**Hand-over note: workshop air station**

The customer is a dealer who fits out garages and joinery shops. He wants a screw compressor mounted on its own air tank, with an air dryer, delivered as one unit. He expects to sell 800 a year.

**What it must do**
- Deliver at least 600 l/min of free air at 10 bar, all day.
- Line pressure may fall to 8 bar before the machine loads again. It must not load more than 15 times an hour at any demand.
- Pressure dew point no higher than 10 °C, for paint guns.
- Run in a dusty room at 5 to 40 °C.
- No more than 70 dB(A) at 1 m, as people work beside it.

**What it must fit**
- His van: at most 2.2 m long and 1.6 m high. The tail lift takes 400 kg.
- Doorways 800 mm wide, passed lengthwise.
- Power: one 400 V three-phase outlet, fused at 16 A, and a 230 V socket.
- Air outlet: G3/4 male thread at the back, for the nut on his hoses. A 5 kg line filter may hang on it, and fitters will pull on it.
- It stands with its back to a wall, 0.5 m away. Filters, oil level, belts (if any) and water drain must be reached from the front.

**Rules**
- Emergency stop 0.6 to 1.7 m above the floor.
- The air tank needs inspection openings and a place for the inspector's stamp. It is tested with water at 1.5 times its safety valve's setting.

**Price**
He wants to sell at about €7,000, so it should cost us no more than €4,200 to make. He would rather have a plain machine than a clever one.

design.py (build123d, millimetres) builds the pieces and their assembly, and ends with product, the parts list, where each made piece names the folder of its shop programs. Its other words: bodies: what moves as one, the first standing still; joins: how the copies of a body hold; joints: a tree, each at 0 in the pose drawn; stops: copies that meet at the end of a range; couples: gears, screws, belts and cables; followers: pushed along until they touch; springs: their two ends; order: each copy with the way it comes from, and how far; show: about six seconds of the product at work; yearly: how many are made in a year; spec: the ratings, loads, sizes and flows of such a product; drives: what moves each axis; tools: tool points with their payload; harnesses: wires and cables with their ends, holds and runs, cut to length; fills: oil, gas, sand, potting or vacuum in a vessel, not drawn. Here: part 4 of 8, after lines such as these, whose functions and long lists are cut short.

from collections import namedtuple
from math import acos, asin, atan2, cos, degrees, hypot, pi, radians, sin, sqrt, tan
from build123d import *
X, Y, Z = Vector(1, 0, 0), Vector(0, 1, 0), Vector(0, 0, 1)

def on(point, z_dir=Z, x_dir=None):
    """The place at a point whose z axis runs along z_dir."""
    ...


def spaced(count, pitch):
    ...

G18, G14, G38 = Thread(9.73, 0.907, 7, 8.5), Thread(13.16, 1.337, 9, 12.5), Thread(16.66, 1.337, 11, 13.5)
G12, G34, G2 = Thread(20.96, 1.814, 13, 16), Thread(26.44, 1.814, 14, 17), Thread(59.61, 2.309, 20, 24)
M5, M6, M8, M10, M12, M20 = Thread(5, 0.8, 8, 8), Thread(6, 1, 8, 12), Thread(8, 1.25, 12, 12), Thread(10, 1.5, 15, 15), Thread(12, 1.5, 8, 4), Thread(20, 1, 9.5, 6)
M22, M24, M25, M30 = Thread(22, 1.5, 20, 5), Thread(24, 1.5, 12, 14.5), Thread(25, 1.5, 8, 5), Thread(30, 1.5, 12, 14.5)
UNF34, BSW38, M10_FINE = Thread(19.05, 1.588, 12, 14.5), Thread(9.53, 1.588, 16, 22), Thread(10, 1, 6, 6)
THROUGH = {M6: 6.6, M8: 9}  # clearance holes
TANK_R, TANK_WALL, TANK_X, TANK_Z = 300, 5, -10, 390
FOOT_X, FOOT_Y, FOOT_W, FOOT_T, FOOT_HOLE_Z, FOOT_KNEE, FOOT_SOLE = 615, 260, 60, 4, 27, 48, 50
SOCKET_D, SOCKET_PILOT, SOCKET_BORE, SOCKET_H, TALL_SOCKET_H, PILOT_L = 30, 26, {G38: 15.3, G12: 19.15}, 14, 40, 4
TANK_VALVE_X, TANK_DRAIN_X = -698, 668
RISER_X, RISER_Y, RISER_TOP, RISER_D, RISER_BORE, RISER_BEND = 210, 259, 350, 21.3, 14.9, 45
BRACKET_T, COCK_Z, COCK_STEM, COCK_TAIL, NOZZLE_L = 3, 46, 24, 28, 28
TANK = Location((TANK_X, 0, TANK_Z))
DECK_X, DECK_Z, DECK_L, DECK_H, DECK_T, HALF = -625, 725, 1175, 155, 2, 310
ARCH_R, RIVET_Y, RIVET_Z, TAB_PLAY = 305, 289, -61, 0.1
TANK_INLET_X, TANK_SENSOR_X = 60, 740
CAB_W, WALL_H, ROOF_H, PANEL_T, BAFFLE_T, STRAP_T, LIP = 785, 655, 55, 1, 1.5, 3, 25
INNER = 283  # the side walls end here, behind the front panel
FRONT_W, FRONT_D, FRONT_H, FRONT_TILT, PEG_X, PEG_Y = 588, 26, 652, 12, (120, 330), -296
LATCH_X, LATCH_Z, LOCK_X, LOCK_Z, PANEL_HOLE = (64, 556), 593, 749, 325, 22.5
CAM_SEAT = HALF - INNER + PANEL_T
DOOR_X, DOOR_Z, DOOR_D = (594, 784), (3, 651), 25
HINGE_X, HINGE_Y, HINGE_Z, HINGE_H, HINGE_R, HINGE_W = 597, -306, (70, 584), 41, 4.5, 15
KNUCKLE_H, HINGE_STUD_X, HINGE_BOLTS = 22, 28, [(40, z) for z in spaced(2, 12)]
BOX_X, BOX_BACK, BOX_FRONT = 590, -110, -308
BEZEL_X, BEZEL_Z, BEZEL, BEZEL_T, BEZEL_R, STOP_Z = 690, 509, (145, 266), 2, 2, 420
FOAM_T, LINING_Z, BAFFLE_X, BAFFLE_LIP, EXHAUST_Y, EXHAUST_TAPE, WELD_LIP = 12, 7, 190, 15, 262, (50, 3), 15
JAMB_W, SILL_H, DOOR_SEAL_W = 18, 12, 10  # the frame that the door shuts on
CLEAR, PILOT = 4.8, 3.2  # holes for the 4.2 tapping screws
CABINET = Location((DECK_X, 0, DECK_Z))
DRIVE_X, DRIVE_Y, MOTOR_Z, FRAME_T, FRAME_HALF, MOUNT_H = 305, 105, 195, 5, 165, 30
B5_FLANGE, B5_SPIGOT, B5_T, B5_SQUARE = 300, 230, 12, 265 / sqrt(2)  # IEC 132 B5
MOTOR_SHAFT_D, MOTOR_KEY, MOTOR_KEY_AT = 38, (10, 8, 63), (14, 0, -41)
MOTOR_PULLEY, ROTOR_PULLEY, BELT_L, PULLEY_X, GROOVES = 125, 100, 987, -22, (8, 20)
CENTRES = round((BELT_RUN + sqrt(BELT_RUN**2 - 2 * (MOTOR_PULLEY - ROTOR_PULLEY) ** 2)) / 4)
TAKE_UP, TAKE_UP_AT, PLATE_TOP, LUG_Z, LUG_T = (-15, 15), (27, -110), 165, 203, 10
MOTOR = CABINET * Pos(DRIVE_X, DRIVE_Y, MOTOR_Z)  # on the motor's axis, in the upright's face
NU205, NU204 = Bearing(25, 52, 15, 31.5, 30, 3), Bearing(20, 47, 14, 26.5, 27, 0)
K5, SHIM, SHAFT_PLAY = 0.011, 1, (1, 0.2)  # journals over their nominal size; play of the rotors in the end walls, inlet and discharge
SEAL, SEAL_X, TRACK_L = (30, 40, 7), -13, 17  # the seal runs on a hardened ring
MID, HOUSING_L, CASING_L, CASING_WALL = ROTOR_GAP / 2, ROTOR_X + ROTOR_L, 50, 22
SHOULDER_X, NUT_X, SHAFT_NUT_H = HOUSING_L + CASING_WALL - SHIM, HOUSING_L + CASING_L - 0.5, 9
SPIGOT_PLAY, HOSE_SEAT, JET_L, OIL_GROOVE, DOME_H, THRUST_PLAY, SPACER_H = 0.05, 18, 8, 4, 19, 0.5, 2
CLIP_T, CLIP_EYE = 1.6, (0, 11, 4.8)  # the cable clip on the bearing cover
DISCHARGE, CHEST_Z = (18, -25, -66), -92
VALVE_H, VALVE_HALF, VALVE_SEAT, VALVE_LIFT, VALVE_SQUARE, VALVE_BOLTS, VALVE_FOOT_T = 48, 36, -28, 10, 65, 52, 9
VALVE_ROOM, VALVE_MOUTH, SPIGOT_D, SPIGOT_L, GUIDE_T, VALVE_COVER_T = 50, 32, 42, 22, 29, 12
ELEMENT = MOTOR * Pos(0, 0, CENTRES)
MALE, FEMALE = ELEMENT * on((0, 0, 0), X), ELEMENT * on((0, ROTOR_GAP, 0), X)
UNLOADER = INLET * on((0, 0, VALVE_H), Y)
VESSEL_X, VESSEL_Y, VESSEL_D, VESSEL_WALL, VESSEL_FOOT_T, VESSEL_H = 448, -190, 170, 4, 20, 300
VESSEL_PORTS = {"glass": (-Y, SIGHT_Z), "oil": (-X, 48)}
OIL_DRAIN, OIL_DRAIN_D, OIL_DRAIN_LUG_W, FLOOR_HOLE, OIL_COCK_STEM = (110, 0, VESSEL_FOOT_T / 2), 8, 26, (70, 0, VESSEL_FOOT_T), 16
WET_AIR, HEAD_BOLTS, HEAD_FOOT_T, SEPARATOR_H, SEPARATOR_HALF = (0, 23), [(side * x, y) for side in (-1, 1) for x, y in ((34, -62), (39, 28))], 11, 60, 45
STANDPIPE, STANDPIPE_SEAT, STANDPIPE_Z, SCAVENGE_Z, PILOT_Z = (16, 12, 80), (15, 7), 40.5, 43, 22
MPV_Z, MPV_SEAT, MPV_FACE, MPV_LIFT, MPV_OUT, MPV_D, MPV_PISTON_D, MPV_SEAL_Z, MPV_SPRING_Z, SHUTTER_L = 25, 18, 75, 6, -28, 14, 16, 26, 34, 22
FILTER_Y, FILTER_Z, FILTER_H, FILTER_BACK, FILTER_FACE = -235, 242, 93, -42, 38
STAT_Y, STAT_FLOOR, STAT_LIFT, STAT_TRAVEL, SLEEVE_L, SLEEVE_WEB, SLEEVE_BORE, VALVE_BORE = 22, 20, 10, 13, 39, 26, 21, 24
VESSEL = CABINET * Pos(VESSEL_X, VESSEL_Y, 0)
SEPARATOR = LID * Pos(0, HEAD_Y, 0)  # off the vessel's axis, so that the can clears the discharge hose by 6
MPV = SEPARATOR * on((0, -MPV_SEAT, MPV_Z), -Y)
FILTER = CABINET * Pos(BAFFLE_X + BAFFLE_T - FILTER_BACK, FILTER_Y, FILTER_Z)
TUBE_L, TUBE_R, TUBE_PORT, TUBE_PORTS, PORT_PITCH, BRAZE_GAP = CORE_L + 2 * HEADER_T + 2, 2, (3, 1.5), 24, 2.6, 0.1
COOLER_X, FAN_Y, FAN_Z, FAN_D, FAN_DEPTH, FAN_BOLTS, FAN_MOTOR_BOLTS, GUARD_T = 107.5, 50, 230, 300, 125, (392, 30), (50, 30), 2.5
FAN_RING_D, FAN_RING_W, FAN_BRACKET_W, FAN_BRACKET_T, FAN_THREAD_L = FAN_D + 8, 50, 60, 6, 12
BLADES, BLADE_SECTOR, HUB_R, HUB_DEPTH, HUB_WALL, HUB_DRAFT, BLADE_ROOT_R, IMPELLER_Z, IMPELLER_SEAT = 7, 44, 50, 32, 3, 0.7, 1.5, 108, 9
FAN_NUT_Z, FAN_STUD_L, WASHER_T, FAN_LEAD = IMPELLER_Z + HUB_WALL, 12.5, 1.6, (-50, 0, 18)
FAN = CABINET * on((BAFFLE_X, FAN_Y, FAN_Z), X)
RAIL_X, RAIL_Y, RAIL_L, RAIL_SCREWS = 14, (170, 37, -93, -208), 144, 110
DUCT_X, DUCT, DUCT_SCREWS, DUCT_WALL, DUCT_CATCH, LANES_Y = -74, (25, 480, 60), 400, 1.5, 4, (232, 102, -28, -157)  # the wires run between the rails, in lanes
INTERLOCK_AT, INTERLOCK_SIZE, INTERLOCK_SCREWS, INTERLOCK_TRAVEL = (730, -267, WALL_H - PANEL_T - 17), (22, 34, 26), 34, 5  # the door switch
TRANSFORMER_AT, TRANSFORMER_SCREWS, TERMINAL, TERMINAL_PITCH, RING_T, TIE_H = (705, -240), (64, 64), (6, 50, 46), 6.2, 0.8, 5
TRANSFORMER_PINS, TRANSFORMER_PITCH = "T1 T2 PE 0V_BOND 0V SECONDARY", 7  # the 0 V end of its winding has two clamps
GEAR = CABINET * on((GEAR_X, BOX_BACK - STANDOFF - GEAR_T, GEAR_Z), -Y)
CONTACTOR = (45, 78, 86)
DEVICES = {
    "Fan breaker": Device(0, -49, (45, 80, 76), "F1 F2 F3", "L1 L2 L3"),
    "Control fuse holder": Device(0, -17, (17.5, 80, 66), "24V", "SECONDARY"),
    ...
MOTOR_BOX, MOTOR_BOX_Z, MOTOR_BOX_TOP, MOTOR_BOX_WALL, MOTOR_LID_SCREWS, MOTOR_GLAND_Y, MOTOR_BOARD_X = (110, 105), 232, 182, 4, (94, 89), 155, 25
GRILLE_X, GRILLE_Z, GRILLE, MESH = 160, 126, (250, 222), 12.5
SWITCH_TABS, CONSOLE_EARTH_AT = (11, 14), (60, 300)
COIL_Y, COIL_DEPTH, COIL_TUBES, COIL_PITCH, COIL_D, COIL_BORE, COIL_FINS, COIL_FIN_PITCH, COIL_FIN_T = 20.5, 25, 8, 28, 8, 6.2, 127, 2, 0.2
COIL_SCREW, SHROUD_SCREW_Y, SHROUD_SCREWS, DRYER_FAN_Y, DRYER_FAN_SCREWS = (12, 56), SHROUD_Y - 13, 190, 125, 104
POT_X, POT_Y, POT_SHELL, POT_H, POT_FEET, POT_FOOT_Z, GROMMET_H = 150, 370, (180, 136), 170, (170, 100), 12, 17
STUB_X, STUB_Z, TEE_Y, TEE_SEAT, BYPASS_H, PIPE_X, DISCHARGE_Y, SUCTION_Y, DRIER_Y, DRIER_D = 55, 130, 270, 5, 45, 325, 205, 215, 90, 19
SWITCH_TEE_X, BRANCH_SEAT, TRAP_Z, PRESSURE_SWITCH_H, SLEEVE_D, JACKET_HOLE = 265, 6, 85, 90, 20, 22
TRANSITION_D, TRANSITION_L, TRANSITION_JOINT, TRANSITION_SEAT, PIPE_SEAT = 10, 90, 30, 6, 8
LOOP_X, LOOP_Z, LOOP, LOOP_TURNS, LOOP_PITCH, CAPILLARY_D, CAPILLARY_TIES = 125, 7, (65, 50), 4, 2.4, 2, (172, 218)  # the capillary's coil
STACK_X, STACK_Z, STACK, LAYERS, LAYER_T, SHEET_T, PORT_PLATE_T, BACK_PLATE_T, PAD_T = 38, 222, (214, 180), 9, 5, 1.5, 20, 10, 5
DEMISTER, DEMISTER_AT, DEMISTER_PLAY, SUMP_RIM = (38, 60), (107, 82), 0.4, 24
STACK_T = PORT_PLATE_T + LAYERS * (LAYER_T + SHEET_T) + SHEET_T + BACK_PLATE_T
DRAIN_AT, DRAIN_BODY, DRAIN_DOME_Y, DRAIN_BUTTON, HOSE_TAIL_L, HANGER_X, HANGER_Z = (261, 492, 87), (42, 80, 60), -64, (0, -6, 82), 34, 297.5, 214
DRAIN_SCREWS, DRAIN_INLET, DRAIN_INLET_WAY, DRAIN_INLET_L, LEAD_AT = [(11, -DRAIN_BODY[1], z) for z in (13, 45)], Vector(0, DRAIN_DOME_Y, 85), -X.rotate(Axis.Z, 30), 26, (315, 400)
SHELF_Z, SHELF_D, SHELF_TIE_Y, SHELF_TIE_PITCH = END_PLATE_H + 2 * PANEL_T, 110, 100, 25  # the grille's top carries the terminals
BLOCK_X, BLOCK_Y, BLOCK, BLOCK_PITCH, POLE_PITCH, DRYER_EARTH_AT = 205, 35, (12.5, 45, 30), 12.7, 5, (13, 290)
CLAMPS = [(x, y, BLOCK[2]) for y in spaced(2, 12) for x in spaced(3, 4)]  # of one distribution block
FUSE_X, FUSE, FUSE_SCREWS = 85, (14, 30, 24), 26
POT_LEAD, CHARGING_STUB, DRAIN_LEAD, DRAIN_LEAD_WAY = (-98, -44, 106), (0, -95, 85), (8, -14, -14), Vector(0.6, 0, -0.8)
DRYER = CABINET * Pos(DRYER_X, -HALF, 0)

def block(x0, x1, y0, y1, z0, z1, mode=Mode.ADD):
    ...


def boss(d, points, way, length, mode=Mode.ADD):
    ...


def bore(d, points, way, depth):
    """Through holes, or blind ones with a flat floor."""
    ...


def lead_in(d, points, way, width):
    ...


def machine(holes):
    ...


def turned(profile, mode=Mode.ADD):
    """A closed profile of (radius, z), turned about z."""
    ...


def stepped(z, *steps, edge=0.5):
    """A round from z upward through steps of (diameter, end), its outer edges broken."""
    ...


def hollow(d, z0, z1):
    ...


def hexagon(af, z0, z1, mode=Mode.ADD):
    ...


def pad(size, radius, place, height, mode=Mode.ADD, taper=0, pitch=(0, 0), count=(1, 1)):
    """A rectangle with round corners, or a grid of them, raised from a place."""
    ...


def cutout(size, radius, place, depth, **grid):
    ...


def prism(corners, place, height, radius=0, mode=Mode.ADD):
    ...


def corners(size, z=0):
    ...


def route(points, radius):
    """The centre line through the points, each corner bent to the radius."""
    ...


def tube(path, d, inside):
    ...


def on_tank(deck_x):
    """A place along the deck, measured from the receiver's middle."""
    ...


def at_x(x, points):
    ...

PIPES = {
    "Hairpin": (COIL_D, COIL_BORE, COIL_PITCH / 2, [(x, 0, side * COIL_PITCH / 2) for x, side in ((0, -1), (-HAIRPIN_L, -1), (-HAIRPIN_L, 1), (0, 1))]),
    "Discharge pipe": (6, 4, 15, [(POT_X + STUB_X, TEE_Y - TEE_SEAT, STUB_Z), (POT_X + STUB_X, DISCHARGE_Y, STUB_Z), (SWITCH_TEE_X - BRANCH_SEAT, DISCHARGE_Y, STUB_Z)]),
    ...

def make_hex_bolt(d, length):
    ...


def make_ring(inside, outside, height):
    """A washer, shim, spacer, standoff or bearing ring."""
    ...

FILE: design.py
def make_outer_ring(bearing):
    with BuildPart() as p:
        stepped(0, (bearing.outside, bearing.width), edge=1)
        hollow(bearing.race + 0.06, 0, bearing.width)
    return p.part


def make_shim():
    """Ground to leave 0.06 at the discharge end under gas thrust. The C2L bearing lets the rotor float back 0.045 at most, so it never touches."""
    with BuildPart() as p:
        stepped(0, (NU204.bore + 6, SHIM), edge=0)
        hollow(NU204.bore + 0.1, 0, SHIM)
        machine(lead_in(NU204.bore + 0.1, [(0, 0, 0)], Z, 0.4))
    return p.part


def make_oil_jet():
    with BuildPart() as p:
        stepped(-6, (M6.d, 0), edge=0.3)
        hexagon(3, -3, 0, Mode.SUBTRACT)
        hollow(0.8, -6, 0)
    return p.part


def make_pin(d, length):
    with BuildPart() as p:
        stepped(0, (d, length), edge=0)
        chamfer(p.edges().sort_by(Axis.Z)[-1], d / 10)
    return p.part


def make_rivet():
    grip = 2 * DECK_T + TAB_PLAY
    with BuildPart() as p:
        turned([(0, 2.4), (2, 1.9), (3.5, 0), (2, 0), (2, -grip), (3.5, -grip), (2, -grip - 1.9), (0, -grip - 2.4)])
    return p.part


def make_o_ring(inside, cord):
    with BuildPart() as p:
        Torus((inside + cord) / 2, cord / 2)
    return p.part


def make_key(width, height, length):
    """Lies along z, on the keyway's floor at x = 0."""
    with BuildPart() as p:
        with BuildSketch(Plane.YZ):
            SlotOverall(length, width, rotation=90)
        extrude(amount=height)
    return p.part


def make_shaft_nut():
    with BuildPart() as p:
        stepped(0, (26, 1), (32, SHAFT_NUT_H), edge=0)
        hollow(M20.d, 0, SHAFT_NUT_H)
        with PolarLocations(16, 4):
            Box(4, 4, 2 * SHAFT_NUT_H, mode=Mode.SUBTRACT)
    return p.part


def make_shaft_seal():
    lip, seat, width = SEAL[0] / 2, SEAL[1] / 2, SEAL[2]
    with BuildPart() as p:
        turned([(seat, 0), (seat, width), (seat - 1.5, width), (seat - 1.5, 2), (lip + 2, 2), (lip + 1, 6), (lip, 6), (lip, 4.5), (lip + 1, 0)])
    return p.part


# ======== Bought: drive

MOTOR_LID_HOLES = [(x, MOTOR_BOX_TOP, MOTOR_BOX_Z + z) for x, z, _ in corners(MOTOR_LID_SCREWS)]

def make_motor_case():
    """IEC 132S B5; origin in the flange's seat, the shaft toward -z."""
    with BuildPart() as p:
        stepped(-4, (B5_SPIGOT, 0), (B5_FLANGE, B5_T), (190, 55), (216, 290), edge=1)
        with BuildSketch(Plane.XY.offset(58)):
            with PolarLocations(116, 32):
                Rectangle(22, 4)
        extrude(amount=232)
        turned([(0, 290), (129, 290), (129, 365), (109, 385), (0, 385)])  # fan cowl
        cutout((14, 14), 0, Pos(0, 0, 382), 3, pitch=(18, 18), count=(8, 8))
        boss(25, [(0, 100, 100)], Y, 29)
        add(Solid.make_torus(17.5, 5, Plane((0, 147, 100), z_dir=X)))  # lifting eye
        top = on((0, MOTOR_BOX_TOP, MOTOR_BOX_Z), -Y)
        pad(MOTOR_BOX, 8, top, 82)  # terminal box
        cutout([s - 2 * MOTOR_BOX_WALL for s in MOTOR_BOX], 4, top, 48)
        pad((13, 13), 5, top, 48, pitch=MOTOR_LID_SCREWS, count=(2, 2))
        bore(5, MOTOR_LID_HOLES, -Y, 12)
        bore(M25.d, [(-MOTOR_BOX[0] / 2, MOTOR_GLAND_Y, MOTOR_BOX_Z)], X, MOTOR_BOX_WALL)
        block(MOTOR_BOARD_X, MOTOR_BOARD_X + 14, 134, MOTOR_GLAND_Y + 10, MOTOR_BOX_Z - 36, MOTOR_BOX_Z + 36)
        bore(4, [(MOTOR_BOARD_X, MOTOR_GLAND_Y, MOTOR_BOX_Z + z) for z in spaced(7, 10)], X, 8)
        hollow(40, -4, 40)
        bore(14.5, corners((B5_SQUARE, B5_SQUARE)), Z, B5_T)
    return p.part


def make_motor_lid():
    with BuildPart() as p:
        pad(MOTOR_BOX, 8, Pos(), 3)
        bore(5.5, corners(MOTOR_LID_SCREWS), Z, 3)
    return p.part


def make_motor_shaft():
    with BuildPart() as p:
        stepped(-80, (MOTOR_SHAFT_D, 0), (39.9, 39.9), edge=1)
        add(Pos(MOTOR_KEY_AT) * make_key(*MOTOR_KEY), mode=Mode.SUBTRACT)
    return p.part


PULLEY_W, BUSH_R, BUSH_L, BUSH_SCREW = 28, 57.15 / 2, 25.4, 27  # taper bush 1610
BUSH_SMALL_R = BUSH_R - BUSH_L * tan(radians(4))


def make_pulley(d):
    """Two SPZ grooves, for a taper bush 1610."""
    rim = d / 2 + 2
    with BuildPart() as p:
        turned([(BUSH_R - PULLEY_W * tan(radians(4)), 0), (rim, 0), (rim, PULLEY_W), (BUSH_R, PULLEY_W)])
        for z in GROOVES:
            turned([(rim, z - 4.94), (rim, z + 4.94), (rim - 11, z + 1.15), (rim - 11, z - 1.15)], Mode.SUBTRACT)
        bore(9.53, [(0, y, PULLEY_W) for y in (-BUSH_SCREW, BUSH_SCREW)], -Z, 22)
    return p.part


def make_taper_bush(shaft, key, depth):
    grip = (shaft - 0.03) / 2  # as its screws draw it shut
    with BuildPart() as p:
        turned([(grip, PULLEY_W - BUSH_L), (BUSH_SMALL_R, PULLEY_W - BUSH_L), (BUSH_R, PULLEY_W), (grip, PULLEY_W)])
        block(0, shaft / 2 + depth, -key / 2, key / 2, 0, PULLEY_W, Mode.SUBTRACT)
        block(-BUSH_R, 0, -0.75, 0.75, 0, PULLEY_W, Mode.SUBTRACT)
        bore(9.53, [(0, y, PULLEY_W) for y in (-BUSH_SCREW, BUSH_SCREW)], -Z, 16)
    return p.part


def make_belt():
    """XPZ, round the motor's pulley at the origin and the rotor's along y."""
    big, small = MOTOR_PULLEY / 2, ROTOR_PULLEY / 2
    lean = degrees(asin((big - small) / CENTRES))
    section = [(2, -4.94), (2, 4.94), (-6, 2.18), (-6, -2.18)]
    with BuildPart() as p:
        for y, r, start, wrap in ((0, big, 180 - lean, 180 + 2 * lean), (CENTRES, small, lean, 180 - 2 * lean)):
            face = Face(Wire.make_polygon([(r + out, 0, z) for out, z in section]))
            revolve(Pos(0, y, 0) * Rot(0, 0, start) * face, Axis((0, y, 0), Z), wrap)
            extrude(Pos(0, y, 0) * Rot(0, 0, start + wrap) * face, CENTRES * cos(radians(lean)), dir=Y.rotate(Axis.Z, start + wrap))
    return p.part


def make_mount():
    with BuildPart() as p:
        stepped(-12, (8, 0), (40, MOUNT_H), (8, MOUNT_H + 18))
    return p.part


def make_fan_motor():
    """Origin on its back, which lies on the bracket."""
    with BuildPart() as p:
        stepped(0, (80, 10), (74, 66), (80, 76), (34, 92), edge=2)
        for place in PolarLocations(40, 24).local_locations:
            pad((9, 2.5), 0, place * Pos(0, 0, 10), 56)
        hollow(12, 60, 92)
        bore(5, corners(FAN_MOTOR_BOLTS), Z, FAN_THREAD_L)
        boss(12, [FAN_LEAD], X, 15)
    return p.part


def make_fan_shaft():
    shoulder = IMPELLER_Z - IMPELLER_SEAT
    with BuildPart() as p:
        stepped(60.1, (11.9, shoulder), (10, FAN_NUT_Z - 0.2), (8, FAN_NUT_Z + FAN_STUD_L), edge=0)
        block(4, 6, -6, 6, shoulder, FAN_NUT_Z, Mode.SUBTRACT)
    return p.part


def make_fan_guard():
    with BuildPart() as p:
        with BuildSketch():
            for r in range(FAN_D // 2 + 10, 15, -10):
                Circle(r + 1)
                Circle(r - 1, mode=Mode.SUBTRACT)
            Circle(14)
            for angle in (0, 60, 120):
                Rectangle(FAN_D + 20, 4, rotation=angle)
            with GridLocations(FAN_BOLTS[0] - 28, 0, 2, 1):
                RectangleRounded(50, 48, 4)
        extrude(amount=GUARD_T)
        bore(THROUGH[M6], corners(FAN_BOLTS), Z, GUARD_T)
    return p.part


# ======== Bought: air and oil. Stud ends come with their sealing rings or thread sealant

def make_plug(thread, collar, af, height):
    """Its hexagon is chamfered and dished."""
    with BuildPart() as p:
        hexagon(af, 4, height)
        turned([(0, 4), (0.6 * af, 4), (0.6 * af, height - 0.07 * af), (0.48 * af, height), (0.42 * af, height), (0.3 * af, height - 0.06 * af), (0, height - 0.06 * af)], Mode.INTERSECT)
        stepped(-thread.stud, (thread.d, 0), (collar, 4))
    return p.part


def make_level_glass():
    with BuildPart() as p:
        stepped(-G12.stud, (G12.d, 0), (27, 2))
        hexagon(24, 2, 11)
        hollow(15, -G12.stud, 6)
        hollow(17, 6, 11)
    return p.part


def make_level_window():
    with BuildPart() as p:
        stepped(6, (17, 9), edge=0)
    return p.part


def make_safety_valve(thread, af):
    with BuildPart() as p:
        stepped(-thread.stud, (thread.d, 0), (af + 3, 2), (af - 3, 26), (af - 1, 34), (5, 43))
        hexagon(af, 2, 8)
        hollow(8, -thread.stud, 6)
        bore(5, [(0, -af / 2, 15)], Y, af)
    return p.part


def make_cartridge(d, height, thread):
    """A spin-on can; origin on its gasket."""
    with BuildPart() as p:
        turned([(thread.d / 2, 2), (31, 2), (31, 0), (35.5, 0), (35.5, 2), (d / 2, 2), (d / 2, height - 8), (d / 2 - 8, height), (0, height), (0, height - 20), (thread.d / 2 + 3, height - 20), (thread.d / 2 + 3, 14), (thread.d / 2, 14)])
        turned([(thread.d / 2 + 3, 20), (28, 20), (28, height - 20), (thread.d / 2 + 3, height - 20)], Mode.SUBTRACT)  # room of the element
        with PolarLocations(23, 6):
            Cylinder(3, 44, mode=Mode.SUBTRACT)
    return p.part


def make_wax_element():
    """Origin under its hexagon, which is screwed down on the sleeve. Its cup hangs in the mixed oil."""
    with BuildPart() as p:
        stepped(-43, (8.5, -25), (7, -M10_FINE.stud), (M10_FINE.d, 0), (7, 22))
        hexagon(12, 0, 6)
        hollow(3.05, 1, 22)
    return p.part


def make_air_filter():
    """Origin in the mouth of its rubber neck."""
    with BuildPart() as p:
        stepped(0, (50, 20), (100, 28), edge=0)
        prism([((49 if k % 2 else 40) * cos(k * pi / 24), (49 if k % 2 else 40) * sin(k * pi / 24)) for k in range(48)], Pos(0, 0, 28), 74)
        stepped(102, (100, 110), edge=0)
        hollow(42, 0, 100)
    return p.part


def make_hose_clip(d, worm=16):
    with BuildPart() as p:
        stepped(0, (d + 1.6, 8), edge=0)
        boss(7, [(-worm / 2, -d / 2 - 3.8, 4)], X, worm)
        add(on((worm / 2, -d / 2 - 3.8, 4), X) * make_hex_bolt(4, 2))
        hollow(d, 0, 8)
    return p.part


def make_sensor(thread, af, body, length, probe=0, socket=False):
    with BuildPart() as p:
        stepped(-thread.stud, (thread.d, 0), (body, length - 10 * socket), *[(12, length)] * socket)
        hexagon(af, 0, 12)
        if probe:
            boss(5, [(0, 0, -thread.stud)], -Z, probe)
        if socket:  # M12, A-coded
            hollow(8.3, length - 9, length)
    return p.part


def make_connector(thread, af, pipe, length, depth):
    """A straight stud fitting whose socket takes a pipe or tube."""
    with BuildPart() as p:
        stepped(-thread.stud, (thread.d, 0), (af - 2, length))
        hexagon(af, 0, 12)
        hollow(pipe, length - depth, length)
        hollow(max(round(pipe) - 2, 1), -thread.stud, length)
    return p.part


def make_drain_elbow(thread, af):
    """A stud with a compression socket for 8 tube, which opens toward y."""
    with BuildPart() as p:
        stepped(-thread.stud, (thread.d, 0), (16, 29))
        hexagon(af, 0, 8)
        boss(14, [(0, 0, 20)], Y, 26)
        hollow(7, -thread.stud, 24)
        bore(6, [(0, 0, 20)], Y, 26)
        bore(8, [(0, 26, 20)], -Y, 14)
    return p.part


def make_solenoid_valve():
    """Screws into the unloader's cover; pilot air comes into the push-in socket toward x."""
    with BuildPart() as p:
        stepped(-G18.stud, (G18.d, 0), (14, 5))
        block(-11, 11, -11, 11, 5, 30)
        block(-11, 11, -42, -11, 3, 33)  # coil
        block(11, 38, -39, -16, 7, 29)  # its plug
        boss(12, [(11, 0, 18)], X, 18)
        hollow(3, -G18.stud, 20)
        bore(2.5, [(0, 0, 18)], X, 20)
        bore(6, [(29, 0, 18)], -X, 12)
    return p.part


def make_ball_valve():
    """G1/2 inside at both ends; z along the flow from the ball's middle, the stem toward x."""
    with BuildPart() as p:
        stepped(-13, (32, 13), edge=2)
        hexagon(26, -26, 26)
        boss(14, [(0, 0, 0)], X, 24)
        Sphere(11, mode=Mode.SUBTRACT)
        bore(8, [(0, 0, 0)], X, 24)
        hollow(14, -26, 26)
        hollow(G12.d, -26, -12.5)
        hollow(G12.d, 12.5, 26)
    return p.part


def make_valve_lever():
    with BuildPart() as p:
        Sphere(10.95)
        boss(7.9, [(0, 0, 0)], X, 31)
        pad((16, 90), 6, on((26, 0, 37), X), 3)
        hollow(14, -12, 12)
    return p.part


def make_drain_cock():
    """A bulkhead cock: origin on its shoulder, the nozzle toward z, the G1/4 stud and a compression socket behind, the stem toward y."""
    with BuildPart() as p:
        stepped(-COCK_TAIL, (12, -12), (G14.d, 0), (15, 34), (10, 44))
        hexagon(17, 0, 8)
        boss(13, [(0, 0, COCK_STEM)], Y, 18)
        bore(10, [(0, -5, COCK_STEM)], Y, 24)
        hollow(5.5, -COCK_TAIL, 44)
        hollow(8, -COCK_TAIL, 14 - COCK_TAIL)
    return p.part


def make_oil_cock():
    """An angle cock: origin on its shoulder, the G1/4 stud behind, the stem toward y, the nozzle for a drain hose toward -x."""
    centre = Z * OIL_COCK_STEM
    with BuildPart() as p:
        stepped(-G14.stud, (G14.d, 0), (15, OIL_COCK_STEM + 9))
        hexagon(17, 0, 8)
        boss(13, [centre], Y, 18)
        boss(12, [centre], -X, 14)
        boss(10, [centre], -X, NOZZLE_L)
        bore(10, [centre - Y * 5], Y, 24)
        hollow(5.5, -G14.stud, OIL_COCK_STEM)
        bore(5.5, [centre], -X, NOZZLE_L)
    return p.part


def make_cock_handle(stem, *ports):
    """With its plug, drawn shut; stem: its place along the cock; ports: the ways that the plug's passage opens."""
    with BuildPart() as p:
        boss(9.9, [(0, -4.9, stem)], Y, 28)
        pad((24, 9), 4, on((0, 37, stem), -Y), 15, taper=8)
        for way in ports:
            bore(5.5, [Z * stem - way * 2], way, 8)
    return p.part


def mouth(end, elbow):
    """Where the hose leaves a hose end."""
    return on((end.bend + 3 + end.ferrule_l, 0, end.stand), X) if elbow else Pos(0, 0, end.nut + 4 + end.ferrule_l)


def make_hose_end(end, elbow):
    """Stud adapter, swivel nut, tube and ferrule; an elbow turns toward x."""
    out = Plane(mouth(end, elbow))
    root, middle = out.origin - out.z_dir * end.ferrule_l, (end.collar + end.nut) / 2
    with BuildPart() as ferrule:
        stepped(-2, (end.tube + 4, 0), (end.ferrule_d, 6), (end.ferrule_d - 1.2, end.ferrule_l - 4), (end.ferrule_d, end.ferrule_l))
    with BuildPart() as p:
        stepped(-end.thread.stud, (end.thread.d, 0), (end.af - 0.5, end.collar), (end.af - 5, end.nut), edge=0)
        hexagon(end.af, end.collar, middle - 2)
        hexagon(end.af - 3, middle, end.nut - 1)
        hollow(end.bore, -end.thread.stud, end.nut)
        tube(route([(0, 0, end.nut), *[(0, 0, end.stand)] * elbow, root], end.bend), end.tube, end.bore)
        add(on(root, out.z_dir) * ferrule.part)
        bore(end.bore, [root - out.z_dir * 2], out.z_dir, 6)
        bore(end.hose, [out.origin], -out.z_dir, end.ferrule_l - 4)
    return p.part


def make_hose(d, inside, start, finish, depths, way=None):
    """A hose from one mouth to another, depths deep in each; origin in the first mouth. Without a way it finds its own curve."""
    a, b = Plane.XY, Plane(start.inverse() * finish)
    first, last = a.origin - a.z_dir * depths[0], b.origin - b.z_dir * depths[1]
    if way:
        bends = [a.origin + a.z_dir * way.lead_out, *[(start.inverse() * Pos(v)).position for v in way.corners]]
        path = route([first, *bends, *[b.origin + b.z_dir * way.lead_in] * bool(way.lead_in), last], way.radius)
    else:
        pull = (b.origin - a.origin).length * 0.39
        curve = Edge.make_bezier(a.origin, a.origin + a.z_dir * pull, b.origin + b.z_dir * pull, b.origin)
        path = Wire([Edge.make_line(first, a.origin), curve, Edge.make_line(b.origin, last)])
    with BuildPart() as p:
        tube(path, d, inside)
    return p.part


# ======== Bought: panel hardware and electrics. Panel devices have z inward from the face they sit on.

def make_edge_trim():
    """Grips the deck's arch; z along the receiver's axis, from the sheet's outer face."""
    section = [(-3, -1.5), (9, -1.5), (9, 0), (0, 0), (0, DECK_T), (9, DECK_T), (9, DECK_T + 1.5), (-3, DECK_T + 1.5)]
    with BuildPart() as p:
        revolve(Rot(0, 0, 37) * Face(Wire.make_polygon([(ARCH_R + r, 0, z) for r, z in section])), Axis.Z, 106)
    return p.part


def make_door_seal():
    """Foam tape along lintel, jamb and sill, as the shut door squeezes it."""
    left, low, high, face = HINGE_X + 1, 2 * PANEL_T, WALL_H - 2 * PANEL_T, DOOR_D - HALF
    with BuildPart() as p:
        block(left, CAB_W - PANEL_T, face, -INNER, low, high)
        block(left, CAB_W - PANEL_T - DOOR_SEAL_W, face, -INNER, low + DOOR_SEAL_W, high - DOOR_SEAL_W, Mode.SUBTRACT)
    return p.part


def make_baffle_seal():
    """Stuck on a panel's lining, it bears on the baffle's edge and keeps the hot air in the plenum. Origin on the deck, under the baffle's flange."""
    with BuildPart() as p:
        block(*spaced(2, BAFFLE_LIP - 2 * BAFFLE_T), INNER, HALF - PANEL_T - FOAM_T, LINING_Z, FRONT_H - 4)
    return p.part


def make_hinge_seal():
    """Foam tape on the box's wall, between the hinges."""
    with BuildPart() as p:
        block(BOX_X + PANEL_T, DOOR_X[0], DOOR_D - HALF - DOOR_SEAL_W, DOOR_D - HALF, HINGE_Z[0] + HINGE_H / 2, HINGE_Z[1] - HINGE_H / 2)
    return p.part


def make_latch_housing(d):
    with BuildPart() as p:
        turned([(9, -3), (d / 3, -5), (d / 2 - 2, -5), (d / 2, -2), (d / 2, 0), (11, 0), (11, CAM_SEAT - 0.1), (6, CAM_SEAT - 0.1), (6, 5), (9, 5)])
    return p.part


def make_latch_insert():
    """For a double-bit key with a 5 pin."""
    with BuildPart() as p:
        stepped(-4, (17.8, 4.9), (11.9, CAM_SEAT), edge=0)
        hollow(9.5, -4, 2)
        cutout((14.5, 2.4), 0, Pos(0, 0, -4), 6)
        stepped(-4, (5, 2), edge=0)
        pad((8, 8), 0, Pos(0, 0, CAM_SEAT), 2.9)
        hollow(5, CAM_SEAT - 8, CAM_SEAT + 3)
    return p.part


def make_cam(reach):
    with BuildPart() as p:
        pad((reach + 10, 18), 5, Pos(reach / 2 - 5, 0, 0), 3)
        cutout((8.1, 8.1), 0, Pos(), 3)
    return p.part


def make_hinge_leaf():
    """The frame's half of a corner hinge, with the pin; origin in the middle of the pin."""
    wall = BOX_X + PANEL_T - HINGE_X
    with BuildPart() as p:
        Cylinder(HINGE_R, KNUCKLE_H)
        Cylinder(2, HINGE_H - 2)
        prism([(-HINGE_R, 0), (0, 0), (0, 48), (wall, 48), (wall, 8), (-HINGE_R, 6)], Pos(0, 0, -KNUCKLE_H / 2), KNUCKLE_H)
        bore(5, at_x(wall, HINGE_BOLTS), X, -wall)
    return p.part


def make_hinge_block():
    """The door's half, which fills a notch in the door's edge."""
    inner = PANEL_T - HALF - HINGE_Y
    with BuildPart() as p:
        Cylinder(HINGE_R, HINGE_H)
        block(0, HINGE_W, -HINGE_R, HINGE_R, -HINGE_H / 2, HINGE_H / 2)
        block(HINGE_W, HINGE_STUD_X + 7, inner, inner + 3, -HINGE_H / 2, HINGE_H / 2)
        block(-HINGE_R, HINGE_R + 0.2, -HINGE_R, HINGE_R, *spaced(2, KNUCKLE_H + 0.2), Mode.SUBTRACT)
        Cylinder(2.05, HINGE_H - 1.8, mode=Mode.SUBTRACT)
        bore(4.5, [(HINGE_STUD_X, inner, 0)], Y, 3)
    return p.part


def make_stop_housing():
    with BuildPart() as p:
        stepped(-18, (30, 0), (22, 20))
        hollow(20, -18, -4)
    return p.part


def make_stop_button():
    with BuildPart() as p:
        turned([(0, -52), (12, -51.5), (18, -49), (19, -46), (19, -39), (14.5, -36), (14.5, -22), (9.95, -22), (9.95, -8.5), (0, -8.5)])
    return p.part


def make_contact_block():
    with BuildPart() as p:
        block(-15, 15, -20, 20, 12, 48)
        hollow(22, 12, 20)
        bore(4, [(x, 20, 40) for x in (-7, 7)], -Y, 8)
    return p.part


def make_gland(d):
    with BuildPart() as p:
        stepped(-8, (d, 0), (1.2 * d, 7), (1.35 * d, 22), edge=1)
        hexagon(1.25 * d, 0, 3.5)
        hollow(0.55 * d, -8, 22)
    return p.part


def make_rail():
    """DIN rail 35 x 7.5, along x."""
    half = [(12.5, 1), (12.5, 7.5), (17.5, 7.5), (17.5, 6.5), (13.5, 6.5), (13.5, 0)]
    with BuildPart() as p:
        prism([*half, *[(-y, z) for y, z in half[::-1]]], on((-RAIL_L / 2, 0, 0), X), RAIL_L)
        bore(CLEAR, [(s * RAIL_SCREWS / 2, 0, 0) for s in (-1, 1)], Z, 1)
    return p.part


def rail_foot(width):
    """Grips the lips of a 35 x 7.5 DIN rail."""
    block(-width / 2, width / 2, -17.5, 17.5, 6.5, 7.5, Mode.SUBTRACT)
    block(-width / 2, width / 2, -17, 17, 4.8, 6.5, Mode.SUBTRACT)


def make_end_bracket():
    width = TERMINAL[0]
    with BuildPart() as p:
        prism([(-24, 4.8), (24, 4.8), (24, 18), (10, 35), (-10, 35), (-24, 18)], on((-width / 2, 0, 0), X), width)
        rail_foot(width)
    return p.part


def make_rail_device(size, poles, handle=False):
    """Switchgear that snaps on a DIN rail, with a row of terminals above and below; origin on the plate under the rail."""
    width, height, depth = size
    with BuildPart() as p:
        block(-width / 2, width / 2, -height / 2, height / 2, 4.8, 0.7 * depth)
        block(-width / 2, width / 2, -0.28 * height, 0.28 * height, 0.7 * depth, depth)
        if handle:
            block(-0.4 * width, 0.4 * width, 0, 8, depth, depth + 9)
        rail_foot(width)
        for side in (-1, 1):
            bore(4, [(x, side * height / 2, depth / 2) for x in spaced(poles, width / poles)], Y * -side, 8)
            bore(4.5, [(x, side * 0.39 * height, 0.7 * depth) for x in spaced(poles, width / poles)], -Z, 3)
    return p.part


def make_door_switch():
    """Hangs by its ears; origin in its front face, z toward the door."""
    width, height, depth = INTERLOCK_SIZE
    with BuildPart() as p:
        pad((width, height), 2, Pos(0, 0, -depth), depth)
        pad((INTERLOCK_SCREWS + 12, 20), 3, on((0, height / 2, -depth / 2), -Y), 2)
        bore(CLEAR, [(x, height / 2, -depth / 2) for x in spaced(2, INTERLOCK_SCREWS)], -Y, 2)
        bore(3, [(x, 0, -depth) for x in spaced(2, 2 * POLE_PITCH)], Z, 8)
        hollow(8.2, -3, 0)
        hollow(11.2, -6 - INTERLOCK_TRAVEL, -3)
    return p.part


def make_door_switch_plunger():
    """Pressed in by the shut door."""
    with BuildPart() as p:
        stepped(-5 - INTERLOCK_TRAVEL, (11, -3 - INTERLOCK_TRAVEL), (8, HALF - PANEL_T + INTERLOCK_AT[1]), edge=0)
        fillet(p.edges().sort_by(Axis.Z)[-1], 3)
    return p.part


def make_transformer():
    with BuildPart() as p:
        pad((78, 80), 3, Pos(), 2)
        block(-39, 39, -18, 18, 2, 68)
        pad((50, 42), 8, on((0, -30, 35), Y), 60)
        block(-30, 30, -22, 22, 68, 82)
        bore(3, [(-30, y, 75) for y in spaced(len(TRANSFORMER_PINS.split()), TRANSFORMER_PITCH)], X, 8)
        bore(5.5, corners(TRANSFORMER_SCREWS), Z, 2)
    return p.part


def make_duct():
    """Its fingers are broken out where a lane leaves it."""
    width, length, height = DUCT
    with BuildPart() as p:
        block(-width / 2, width / 2, -length / 2, length / 2, 0, height)
        block(DUCT_WALL - width / 2, width / 2 - DUCT_WALL, -length / 2, length / 2, DUCT_WALL, height, Mode.SUBTRACT)
        cutout((8, height), 0, on((0, 0, height / 2 + 8), X), width, pitch=(20, 0), count=(length // 20, 1))
        pad((1.2, length), 0, Pos(0, 0, height - 7), 7 - DUCT_CATCH, Mode.SUBTRACT, pitch=(width, 0), count=(2, 1))  # grooves for the cover
        for y in LANES_Y:
            cutout((32, height), 0, on((0, y, height / 2 + 8), X), width)
        bore(CLEAR, [(0, s * DUCT_SCREWS / 2, 0) for s in (-1, 1)], Z, DUCT_WALL)
    return p.part


def make_star_bridge():
    """Joins the three main poles of the star contactor; origin on the face of its terminals."""
    pitch = CONTACTOR[0] / 5
    with BuildPart() as p:
        pad((2 * pitch + 6, 6), 1, Pos(), 3)
        boss(4, [(x, 0, 0) for x in spaced(3, pitch)], -Z, 8)
    return p.part


def make_duct_cover():
    """Origin on the duct's rim."""
    width, length, _ = DUCT
    with BuildPart() as p:
        block(-width / 2 - 1.2, width / 2 + 1.2, -length / 2, length / 2, -6, 1.2)
        block(-width / 2, width / 2, -length / 2, length / 2, -DUCT_CATCH, 0, Mode.SUBTRACT)
        block(0.5 - width / 2, width / 2 - 0.5, -length / 2, length / 2, -6, 0, Mode.SUBTRACT)
    return p.part


def make_cable_clip():
    """A P-clip; origin under its screw, the cable along x."""
    _, y, z = CLIP_EYE
    with BuildPart() as p:
        pad((12, y + 6), 2, Pos(0, y / 2 - 3, 0), CLIP_T)
        boss(2 * z - 0.2, [(-6, y, z)], X, 12)
        bore(5.6, [(-6, y, z)], X, 12)
        hollow(5.3, 0, CLIP_T)
    return p.part


def make_tie_base():
    """The cable lies along x."""
    with BuildPart() as p:
        pad((20, 20), 2, Pos(), 1.5)
        pad((12, 9), 1, Pos(), TIE_H)
        block(-2.5, 2.5, -10, 10, 1.5, 3.5, Mode.SUBTRACT)
    return p.part


# ======== Bought: dryer

def make_dryer_display():
    with BuildPart() as p:
        pad((77, 35), 3, Pos(0, 0, -6), 6)
        block(-35.4, 35.4, -14.4, 14.4, 0, 60)
        block(-36, 36, -5, 5, PANEL_T, 8)  # spring catches
        cutout((50, 24), 1, Pos(3, 0, -6), 1)
        pad((7, 9), 1, Pos(-30, 0, -6.8), 1, pitch=(0, 13), count=(1, 2))
        bore(3, [(x + pole, 0, 60) for x in (-20, 20) for pole in spaced(2, POLE_PITCH)], -Z, 6)  # terminals
    return p.part


def make_display_lens():
    with BuildPart() as p:
        pad((50, 24), 1, Pos(3, 0, -6), 1)
    return p.part


def make_switch_housing():
    with BuildPart() as p:
        pad((26, 33), 2, Pos(0, 0, -2.5), 2.5)
        block(-10.9, 10.9, -14.9, 14.9, 0, 24)
        block(-5, 5, -15.5, 15.5, PANEL_T, 6)  # spring catches
        block(-9.6, 9.6, -13, 13, -2.5, 8, Mode.SUBTRACT)
        bore(3.1, [(-10.4, 0, 1)], X, 20.8)
        pad((0.8, 6.3), 0, Pos(0, 0, 24), 9, pitch=SWITCH_TABS, count=(2, 2))
    return p.part


def make_switch_rocker():
    with BuildPart() as p:
        prism([(-11, 3), (11, 3), (11, -7), (0, -4), (-11, -3.5)], on((-9.5, 0, 0), X), 19)
        boss(3, [(-10.3, 0, 1)], X, 20.6)
    return p.part


def make_distribution_block():
    """Six push-in clamps on one bar, open upward; it snaps on a DIN rail. Origin under the rail."""
    width, length, height = BLOCK
    with BuildPart() as p:
        block(-width / 2, width / 2, -length / 2, length / 2, 4.8, 12)
        block(-width / 2, width / 2, -11, 11, 12, height)
        rail_foot(width)
        bore(3.2, CLAMPS, -Z, 10)
    return p.part


def make_dryer_fuse():
    """Its carrier pulls out upward, behind the console; the terminals open toward y."""
    with BuildPart() as p:
        pad(FUSE[:2], 1, Pos(), FUSE[2])
        pad((6, 20), 1, Pos(0, 0, FUSE[2]), 8)
        pad((FUSE_SCREWS + 12, 14), 3, Pos(), 2)
        bore(CLEAR, [(x, 0, 0) for x in spaced(2, FUSE_SCREWS)], Z, 2)
        bore(3, [(x, FUSE[1] / 2, FUSE[2] / 2) for x in spaced(2, POLE_PITCH)], -Y, 8)
    return p.part


def make_dryer_fan_motor():
    """A shaded-pole motor on its foot; origin on the shaft's axis above the foot's screws, the shaft toward -y."""
    floor, rim, deep, wire = PANEL_T - GRILLE_Z, 108, 28, 2
    with BuildPart() as basket:
        for r in range(rim, 30, -10):
            add(make_ring(2 * r - wire, 2 * r + wire, wire))
        for z in (deep / 3, 2 * deep / 3, deep - wire):
            add(Pos(0, 0, z) * make_ring(2 * rim - wire, 2 * rim + wire, wire))
        for place in PolarLocations(0, 4, 45).local_locations:
            prism([(30, 0), (rim + wire, 0), (rim + wire, deep), (rim - wire / 4, deep), (rim - wire / 4, wire), (30, wire)], place * on((0, wire / 2, 0), -Y, X), wire)
    with BuildPart() as p:
        add(on((0, -25, 0), -Y) * basket.part)
        pad((82, 82), 14, on((0, -12, 0), Y), 24)
        boss(70, [(0, -28, 0)], Y, 56)
        prism([(-30, -38), (-42, floor), (42, floor), (30, -38)], on((0, 1, 0), -Y), 2)
        pad((DRYER_FAN_SCREWS + 20, 40), 4, Pos(0, 0, floor), 2)
        bore(CLEAR, [(x, 0, floor) for x in spaced(2, DRYER_FAN_SCREWS)], Z, 2)
        bore(8, [(0, -28, 0)], Y, 25)
    return p.part


def make_dryer_fan():
    """Shaft and five flat blades, along z from the motor's middle."""
    with BuildPart() as blade:
        Cylinder(100, 100, 58, rotation=(0, 0, -29), align=(Align.MIN, Align.MIN, Align.CENTER))
        Hole(24)
        Box(200, 60, 1, rotation=(28, 0, 0), mode=Mode.INTERSECT)
    with BuildPart() as p:
        stepped(3.1, (7.9, 42), (50, 66), edge=0)
        with Locations((0, 0, 54)), PolarLocations(0, 5):
            add(blade.part)
    return p.part


def make_refrigerant_compressor():
    """Origin on the dryer's floor; the three stubs point toward -y."""
    stub_end = TEE_Y + TEE_SEAT - POT_Y
    with BuildPart() as p:
        with BuildSketch(Plane.XY.offset(POT_FOOT_Z + 2)):
            SlotOverall(*POT_SHELL)
        extrude(amount=POT_H - POT_FOOT_Z - 2)
        fillet(p.edges().group_by(Axis.Z)[-1], 50)
        fillet(p.edges().group_by(Axis.Z)[0], 35)
        with BuildSketch(Plane.XY.offset(100)):  # the shell's seam
            SlotOverall(*[s + 6 for s in POT_SHELL])
        extrude(amount=8)
        with BuildSketch(Plane.XY.offset(POT_FOOT_Z)):
            for x, y, _ in corners(POT_FEET)[:2]:
                SlotCenterPoint((0, 0), (x, y), 32)
        extrude(amount=3)
        bore(14, corners(POT_FEET, POT_FOOT_Z), Z, 3)
        for d, mouth_at in ((6, (STUB_X, stub_end, STUB_Z)), (8, (-STUB_X, stub_end, STUB_Z)), (6, CHARGING_STUB)):
            boss(d, [mouth_at], Y, 45)
            bore(d - 2, [mouth_at], Y, 45)
        pad((60, 72), 5, on((-78, 0, 82), -X), 42)  # relay cover
        boss(12, [POT_LEAD], Y, 14)
        boss(36, [(-126, 52, 42)], Z, 70)  # start capacitor, in its clip
        block(-120, -112, 28, 42, 70, 90)
    return p.part


def make_grommet():
    with BuildPart() as p:
        stepped(0, (26, POT_FOOT_Z - PANEL_T), (14, POT_FOOT_Z + 2), (20, GROMMET_H), edge=0)
        hollow(6.2, 0, GROMMET_H)
    return p.part


def make_tee(run):
    """A solder tee: its run along y, a 6 branch toward z."""
    with BuildPart() as p:
        boss(run + 2.5, [(0, -13, 0)], Y, 26)
        boss(8, [(0, 0, 0)], Z, 14)
        bore(run - 1.5, [(0, -13, 0)], Y, 26)
        for side in (-1, 1):
            bore(run + 0.1, [(0, side * TEE_SEAT, 0)], Y * side, 8)
        hollow(4, 0, BRANCH_SEAT)
        hollow(6.1, BRANCH_SEAT, 14)
    return p.part


def make_return_bend():
    """Origin between the tube ends on which its sockets sit."""
    half = COIL_PITCH / 2
    with BuildPart() as p:
        tube(route([(1, 0, -half), (2 + half, 0, -half), (2 + half, 0, half), (1, 0, half)], half), COIL_D, COIL_BORE)
        boss(COIL_D + 1.6, [(-6, 0, z) for z in (-half, half)], X, 7)
        bore(COIL_BORE, [(-6, 0, z) for z in (-half, half)], X, 7)
        bore(COIL_D + 0.1, [(-6, 0, z) for z in (-half, half)], X, 6)
    return p.part


def make_filter_drier():
    with BuildPart() as p:
        turned([(3.05, 0), (4, 0), (4, 10), (DRIER_D / 2, 20), (DRIER_D / 2, 80), (2.2, 90), (2.2, 100), (1.05, 100), (1.05, 89), (8.5, 79), (8.5, 21), (3.05, 11)])
    return p.part


def make_bypass_valve():
    with BuildPart() as p:
        boss(10, [(-25, 0, 0)], X, 50)
        hexagon(19, -12, 14)
        stepped(14, (16, 20), (36, 30), (14, 48))
        bore(4, [(-25, 0, 0)], X, 50)
        for side in (-1, 1):
            bore(6.1, [(side * 17, 0, 0)], X * side, 8)
    return p.part


def make_charging_valve():
    """With its cap; origin on the end of the stub that it is brazed on."""
    with BuildPart() as p:
        stepped(-7, (8.5, 4), (11, 16), (13, 28))
        hexagon(12, 2, 9)
        hollow(6, -7, 0)
        hollow(4, 0, 12)
    return p.part


def make_suction_sleeve():
    """Keeps the cold pipe from sweating."""
    d, _, radius, (first, *bends, last) = PIPES["Suction pipe"]
    with BuildPart() as p:
        tube(route([Vector(first) - Y * 12, *bends, Vector(last) - Y * 12], radius), SLEEVE_D, d)
    return p.part


def make_transition_tail(pipe):
    """The copper end of a transition tube, with a socket for its pipe; origin on the back plate. It comes flash-welded to its aluminium root, the joint sealed."""
    with BuildPart() as p:
        stepped(TRANSITION_JOINT, (TRANSITION_D, TRANSITION_L - 2 * PIPE_SEAT), (pipe + 1.8, TRANSITION_L), edge=0)
        hollow(TRANSITION_D - 3, TRANSITION_JOINT, TRANSITION_L - 2 * PIPE_SEAT - 2)
        hollow(pipe - 1, TRANSITION_JOINT, TRANSITION_L)
        hollow(pipe + BRAZE_GAP, TRANSITION_L - PIPE_SEAT, TRANSITION_L)
    return p.part


def make_transition_sleeve():
    """One of two half shells, which are stuck on once the pipe is soldered."""
    with BuildPart() as p:
        with BuildSketch():
            Circle(JACKET_HOLE / 2)
            Circle(TRANSITION_D / 2, mode=Mode.SUBTRACT)
            split(bisect_by=Plane.YZ)
        extrude(amount=TRANSITION_L + 4)
    return p.part


def make_demister():
    """Origin on the port plate, in the middle of its seat."""
    depth = STACK_T - PORT_PLATE_T - BACK_PLATE_T
    with BuildPart() as p:
        pad(DEMISTER, 1, Pos(), depth)
        cutout((7.5, 7.5), 0, on((0, -DEMISTER[1] / 2, depth / 2), Y), DEMISTER[1], pitch=(8.3, 8.3), count=(4, 7))
    return p.part


def make_pressure_switch():
    """Starts the fan at 11 bar and stops it at 8; stops the compressor at 20. Origin at the end of its copper tail."""
    with BuildPart() as p:
        stepped(0, (6, 50), (28, 62), (22, PRESSURE_SWITCH_H))
        hollow(4, 0, 52)
    return p.part


def make_tube_clip(d, low, high):
    """Sticks to the floor and grips what lies along x, between these heights."""
    with BuildPart() as p:
        pad((20, max(d + 4, 14)), 2, Pos(), 1.5)
        pad((10, d + 3), 0, Pos(), high + 0.3 * d + 1)
        with BuildSketch(Plane.YZ):
            with Locations((0, (low + high) / 2)):
                SlotOverall(high - low + d, d, rotation=90) if high > low else Circle(d / 2)
            with Locations((0, high + d)):
                Rectangle(d - 1.2, 2 * d)
        extrude(amount=5, both=True, mode=Mode.SUBTRACT)
    return p.part

def make_capillary_tie():
    """Round the suction pipe's sleeve and the capillary, which lies toward x."""
    r, wire, t, width = SLEEVE_D / 2, CAPILLARY_D / 2, 1, 3.6
    touch = X.rotate(Axis.Z, degrees(acos((r - wire) / (r + wire))))
    with BuildPart() as p:
        for grow, mode in ((t, Mode.ADD), (0, Mode.SUBTRACT)):
            a, b = touch * (r + grow), X * (r + wire) + touch * (wire + grow)
            with BuildSketch():
                with BuildLine():
                    ThreePointArc(a, (-r - grow, 0), (a.X, -a.Y))
                    ThreePointArc(b, (r + 2 * wire + grow, 0), (b.X, -b.Y))
                    mirror(Line(a, b))
                make_face()
            extrude(amount=width, dir=Z, mode=mode)
        block(-3, 3, r + t / 2, r + 5, -1, width + 1)
    return p.part


def make_condensate_drain():
    """The bowl of a level-controlled drain; origin in its outlet, which opens toward y."""
    (width, depth, height), sole, valve_y = DRAIN_BODY, -9, DRAIN_LEAD[1]
    with BuildPart() as screw_boss:
        Cone(6.5, 4.8, 43, align=(Align.CENTER, Align.CENTER, Align.MIN))
        fillet(screw_boss.edges().sort_by(Axis.Z)[-1], 4)
    with BuildPart() as p:
        pad((width + 10, 34), 8, Pos(0, 17 - depth, 0), height - 4)  # swells round the float
        fillet(p.edges().group_by(Axis.Z)[-1], 4)
        pad((width, depth), 10, Pos(0, -depth / 2, 0), height)
        pad((width + 6, 16), 2, Pos(0, -30, 0), 16)
        pad((width + 8, depth - 24), 8, Pos(0, -12 - depth / 2, sole), -sole)
        with Locations([(x, -35, -2) for x in spaced(2, width + 9)]):
            add(screw_boss.part)
        boss(27, [(0, valve_y, 0)], -Z, -sole)
        boss(14, [(0, 0, 0)], -Y, 14)
        boss(11, [DRAIN_LEAD], -DRAIN_LEAD_WAY, 12)
        block(-15, 15, 12 - depth, -30, -4, height - 4, Mode.SUBTRACT)  # float chamber
        bore(6, [(0, DRAIN_DOME_Y, height)], -Z, 5)
        bore(6, [(0, 0, 0)], -Y, 32)
        bore(G18.d, [(0, 0, 0)], -Y, G18.port)
        bore(5, DRAIN_SCREWS, Y, 10)
    return p.part


def make_drain_coil():
    """The bowl's cover, with the valve's coil and the dome into which the water comes."""
    width, depth, height = DRAIN_BODY
    with BuildPart() as p:
        pad((29, 31), 3, Pos(0, -18, height), 35, taper=2)
        boss(28, [(0, DRAIN_DOME_Y, height)], Z, 35)
        fillet(p.edges().group_by(Axis.Z)[-1], 1.5)
        pad((width - 2, depth - 2), 9, Pos(0, -depth / 2, height), 2)
        boss(21, [DRAIN_BUTTON], Y, 5)
        bore(13, [DRAIN_BUTTON], Y, 5)
        boss(14, [DRAIN_INLET], DRAIN_INLET_WAY, DRAIN_INLET_L)  # push-in socket
        bore(8, [DRAIN_INLET + DRAIN_INLET_WAY * DRAIN_INLET_L], -DRAIN_INLET_WAY, 14)
        bore(5.5, [DRAIN_INLET], DRAIN_INLET_WAY, DRAIN_INLET_L)
        bore(6, [(0, DRAIN_DOME_Y, height)], Z, 29)
    return p.part


def make_drain_button():
    with BuildPart() as p:
        stepped(0, (13, 19), edge=0)
        fillet(p.edges().sort_by(Axis.Z)[-1], 3)
    return p.part


def make_hose_tail():
    barbs = [corner for z in range(HOSE_TAIL_L - 15, HOSE_TAIL_L, 5) for corner in ((5, z), (5, z + 2), (4.4, z + 5))]
    with BuildPart() as p:
        turned([(0, -G18.stud), (G18.d / 2, -G18.stud), (G18.d / 2, 0), (5, 0), *barbs, (0, HOSE_TAIL_L)])
        hexagon(14, 0, 6)
        hollow(6, -G18.stud, HOSE_TAIL_L)
    return p.part


# ======== Places

def each(frame, points, way=Z):
    return [frame * on(p, way) for p in points]


DRAIN_FOOT = Pos(TANK_X + FOOT_X, -FOOT_Y, 0)
COCK = on((TANK_X + TANK_DRAIN_X, -FOOT_Y - BRACKET_T, COCK_Z), -Y)
TANK_DRAIN = TANK * on((TANK_DRAIN_X, 0, -TANK_R - SOCKET_H), -Z)
BALL_VALVE = TANK * on((RISER_X, RISER_Y, RISER_TOP + 13), Z, Y)
TANK_ENDS = [TANK * on((0, 0, 0), X * side) for side in (-1, 1)]
LATCHES = [CABINET * on((x, -HALF, LATCH_Z), Y, X * side) for x, side in zip(LATCH_X, (-1, 1))]
LOCK = CABINET * on((LOCK_X, -HALF, LOCK_Z), Y)
STOP = CABINET * on((BEZEL_X, -HALF - BEZEL_T - 1, STOP_Z), Y)
HINGES = [CABINET * Pos(HINGE_X, HINGE_Y, z) for z in HINGE_Z]
MOTOR_AXIS = MOTOR * on((FRAME_T, 0, 0), X)
MOTOR_HUB, ROTOR_HUB = MOTOR * on((PULLEY_X, 0, 0), -X), ELEMENT * on((PULLEY_X, 0, 0), -X)
TAKE_UP_HEAD = MOTOR * Pos(*TAKE_UP_AT, LUG_Z)
CASING = ELEMENT * Pos(HOUSING_L, 0, 0)
CABLE_CLIP = CASING * on((CASING_L + DOME_H, MID, 0), X)
JOURNALS = [rotor * Pos(0, 0, HOUSING_L + CASING_WALL) for rotor in (MALE, FEMALE)]
UNLOADER_COVER = UNLOADER * Pos(0, 0, VALVE_HALF + GUIDE_T)
VESSEL_SOCKETS = {name: VESSEL * on(way * (VESSEL_D / 2) + Z * z, way) for name, (way, z) in VESSEL_PORTS.items()}
OIL_COCK, LEVEL_GLASS = VESSEL * on(OIL_DRAIN, X), VESSEL_SOCKETS["glass"] * Pos(0, 0, SOCKET_H)
VALVE_CAPS = [MPV * Pos(0, 0, MPV_FACE - MPV_SEAT), FILTER * Pos(0, STAT_Y, FILTER_H)]
FAN_MOTOR = FAN * Pos(0, 0, -FAN_DEPTH)
DEVICE_PLACES = {name: GEAR * Pos(RAIL_X + device.x, RAIL_Y[device.rail], 0) for name, device in DEVICES.items()}
TRANSFORMER, MOTOR_LID = CABINET * Pos(*TRANSFORMER_AT, 0), MOTOR_AXIS * on((0, MOTOR_BOX_TOP, MOTOR_BOX_Z), Y)
PRESSURE_SENSOR, TEMPERATURE_SENSOR = TANK * Pos(on_tank(TANK_SENSOR_X), 0, TANK_R + TALL_SOCKET_H), CASING * on((DISCHARGE[0], MID, CHEST_Z), -Z)
SOLENOID, SCAVENGE_VALVE = UNLOADER_COVER * Pos(0, 0, VALVE_COVER_T), SEPARATOR * on((SEPARATOR_HALF, 0, SCAVENGE_Z), X)
INTERLOCK = CABINET * on(INTERLOCK_AT, -Y)
DISTRIBUTION, DRYER_FUSE = (DRYER * Pos(x, BLOCK_Y, SHELF_Z) for x in (BLOCK_X, FUSE_X))
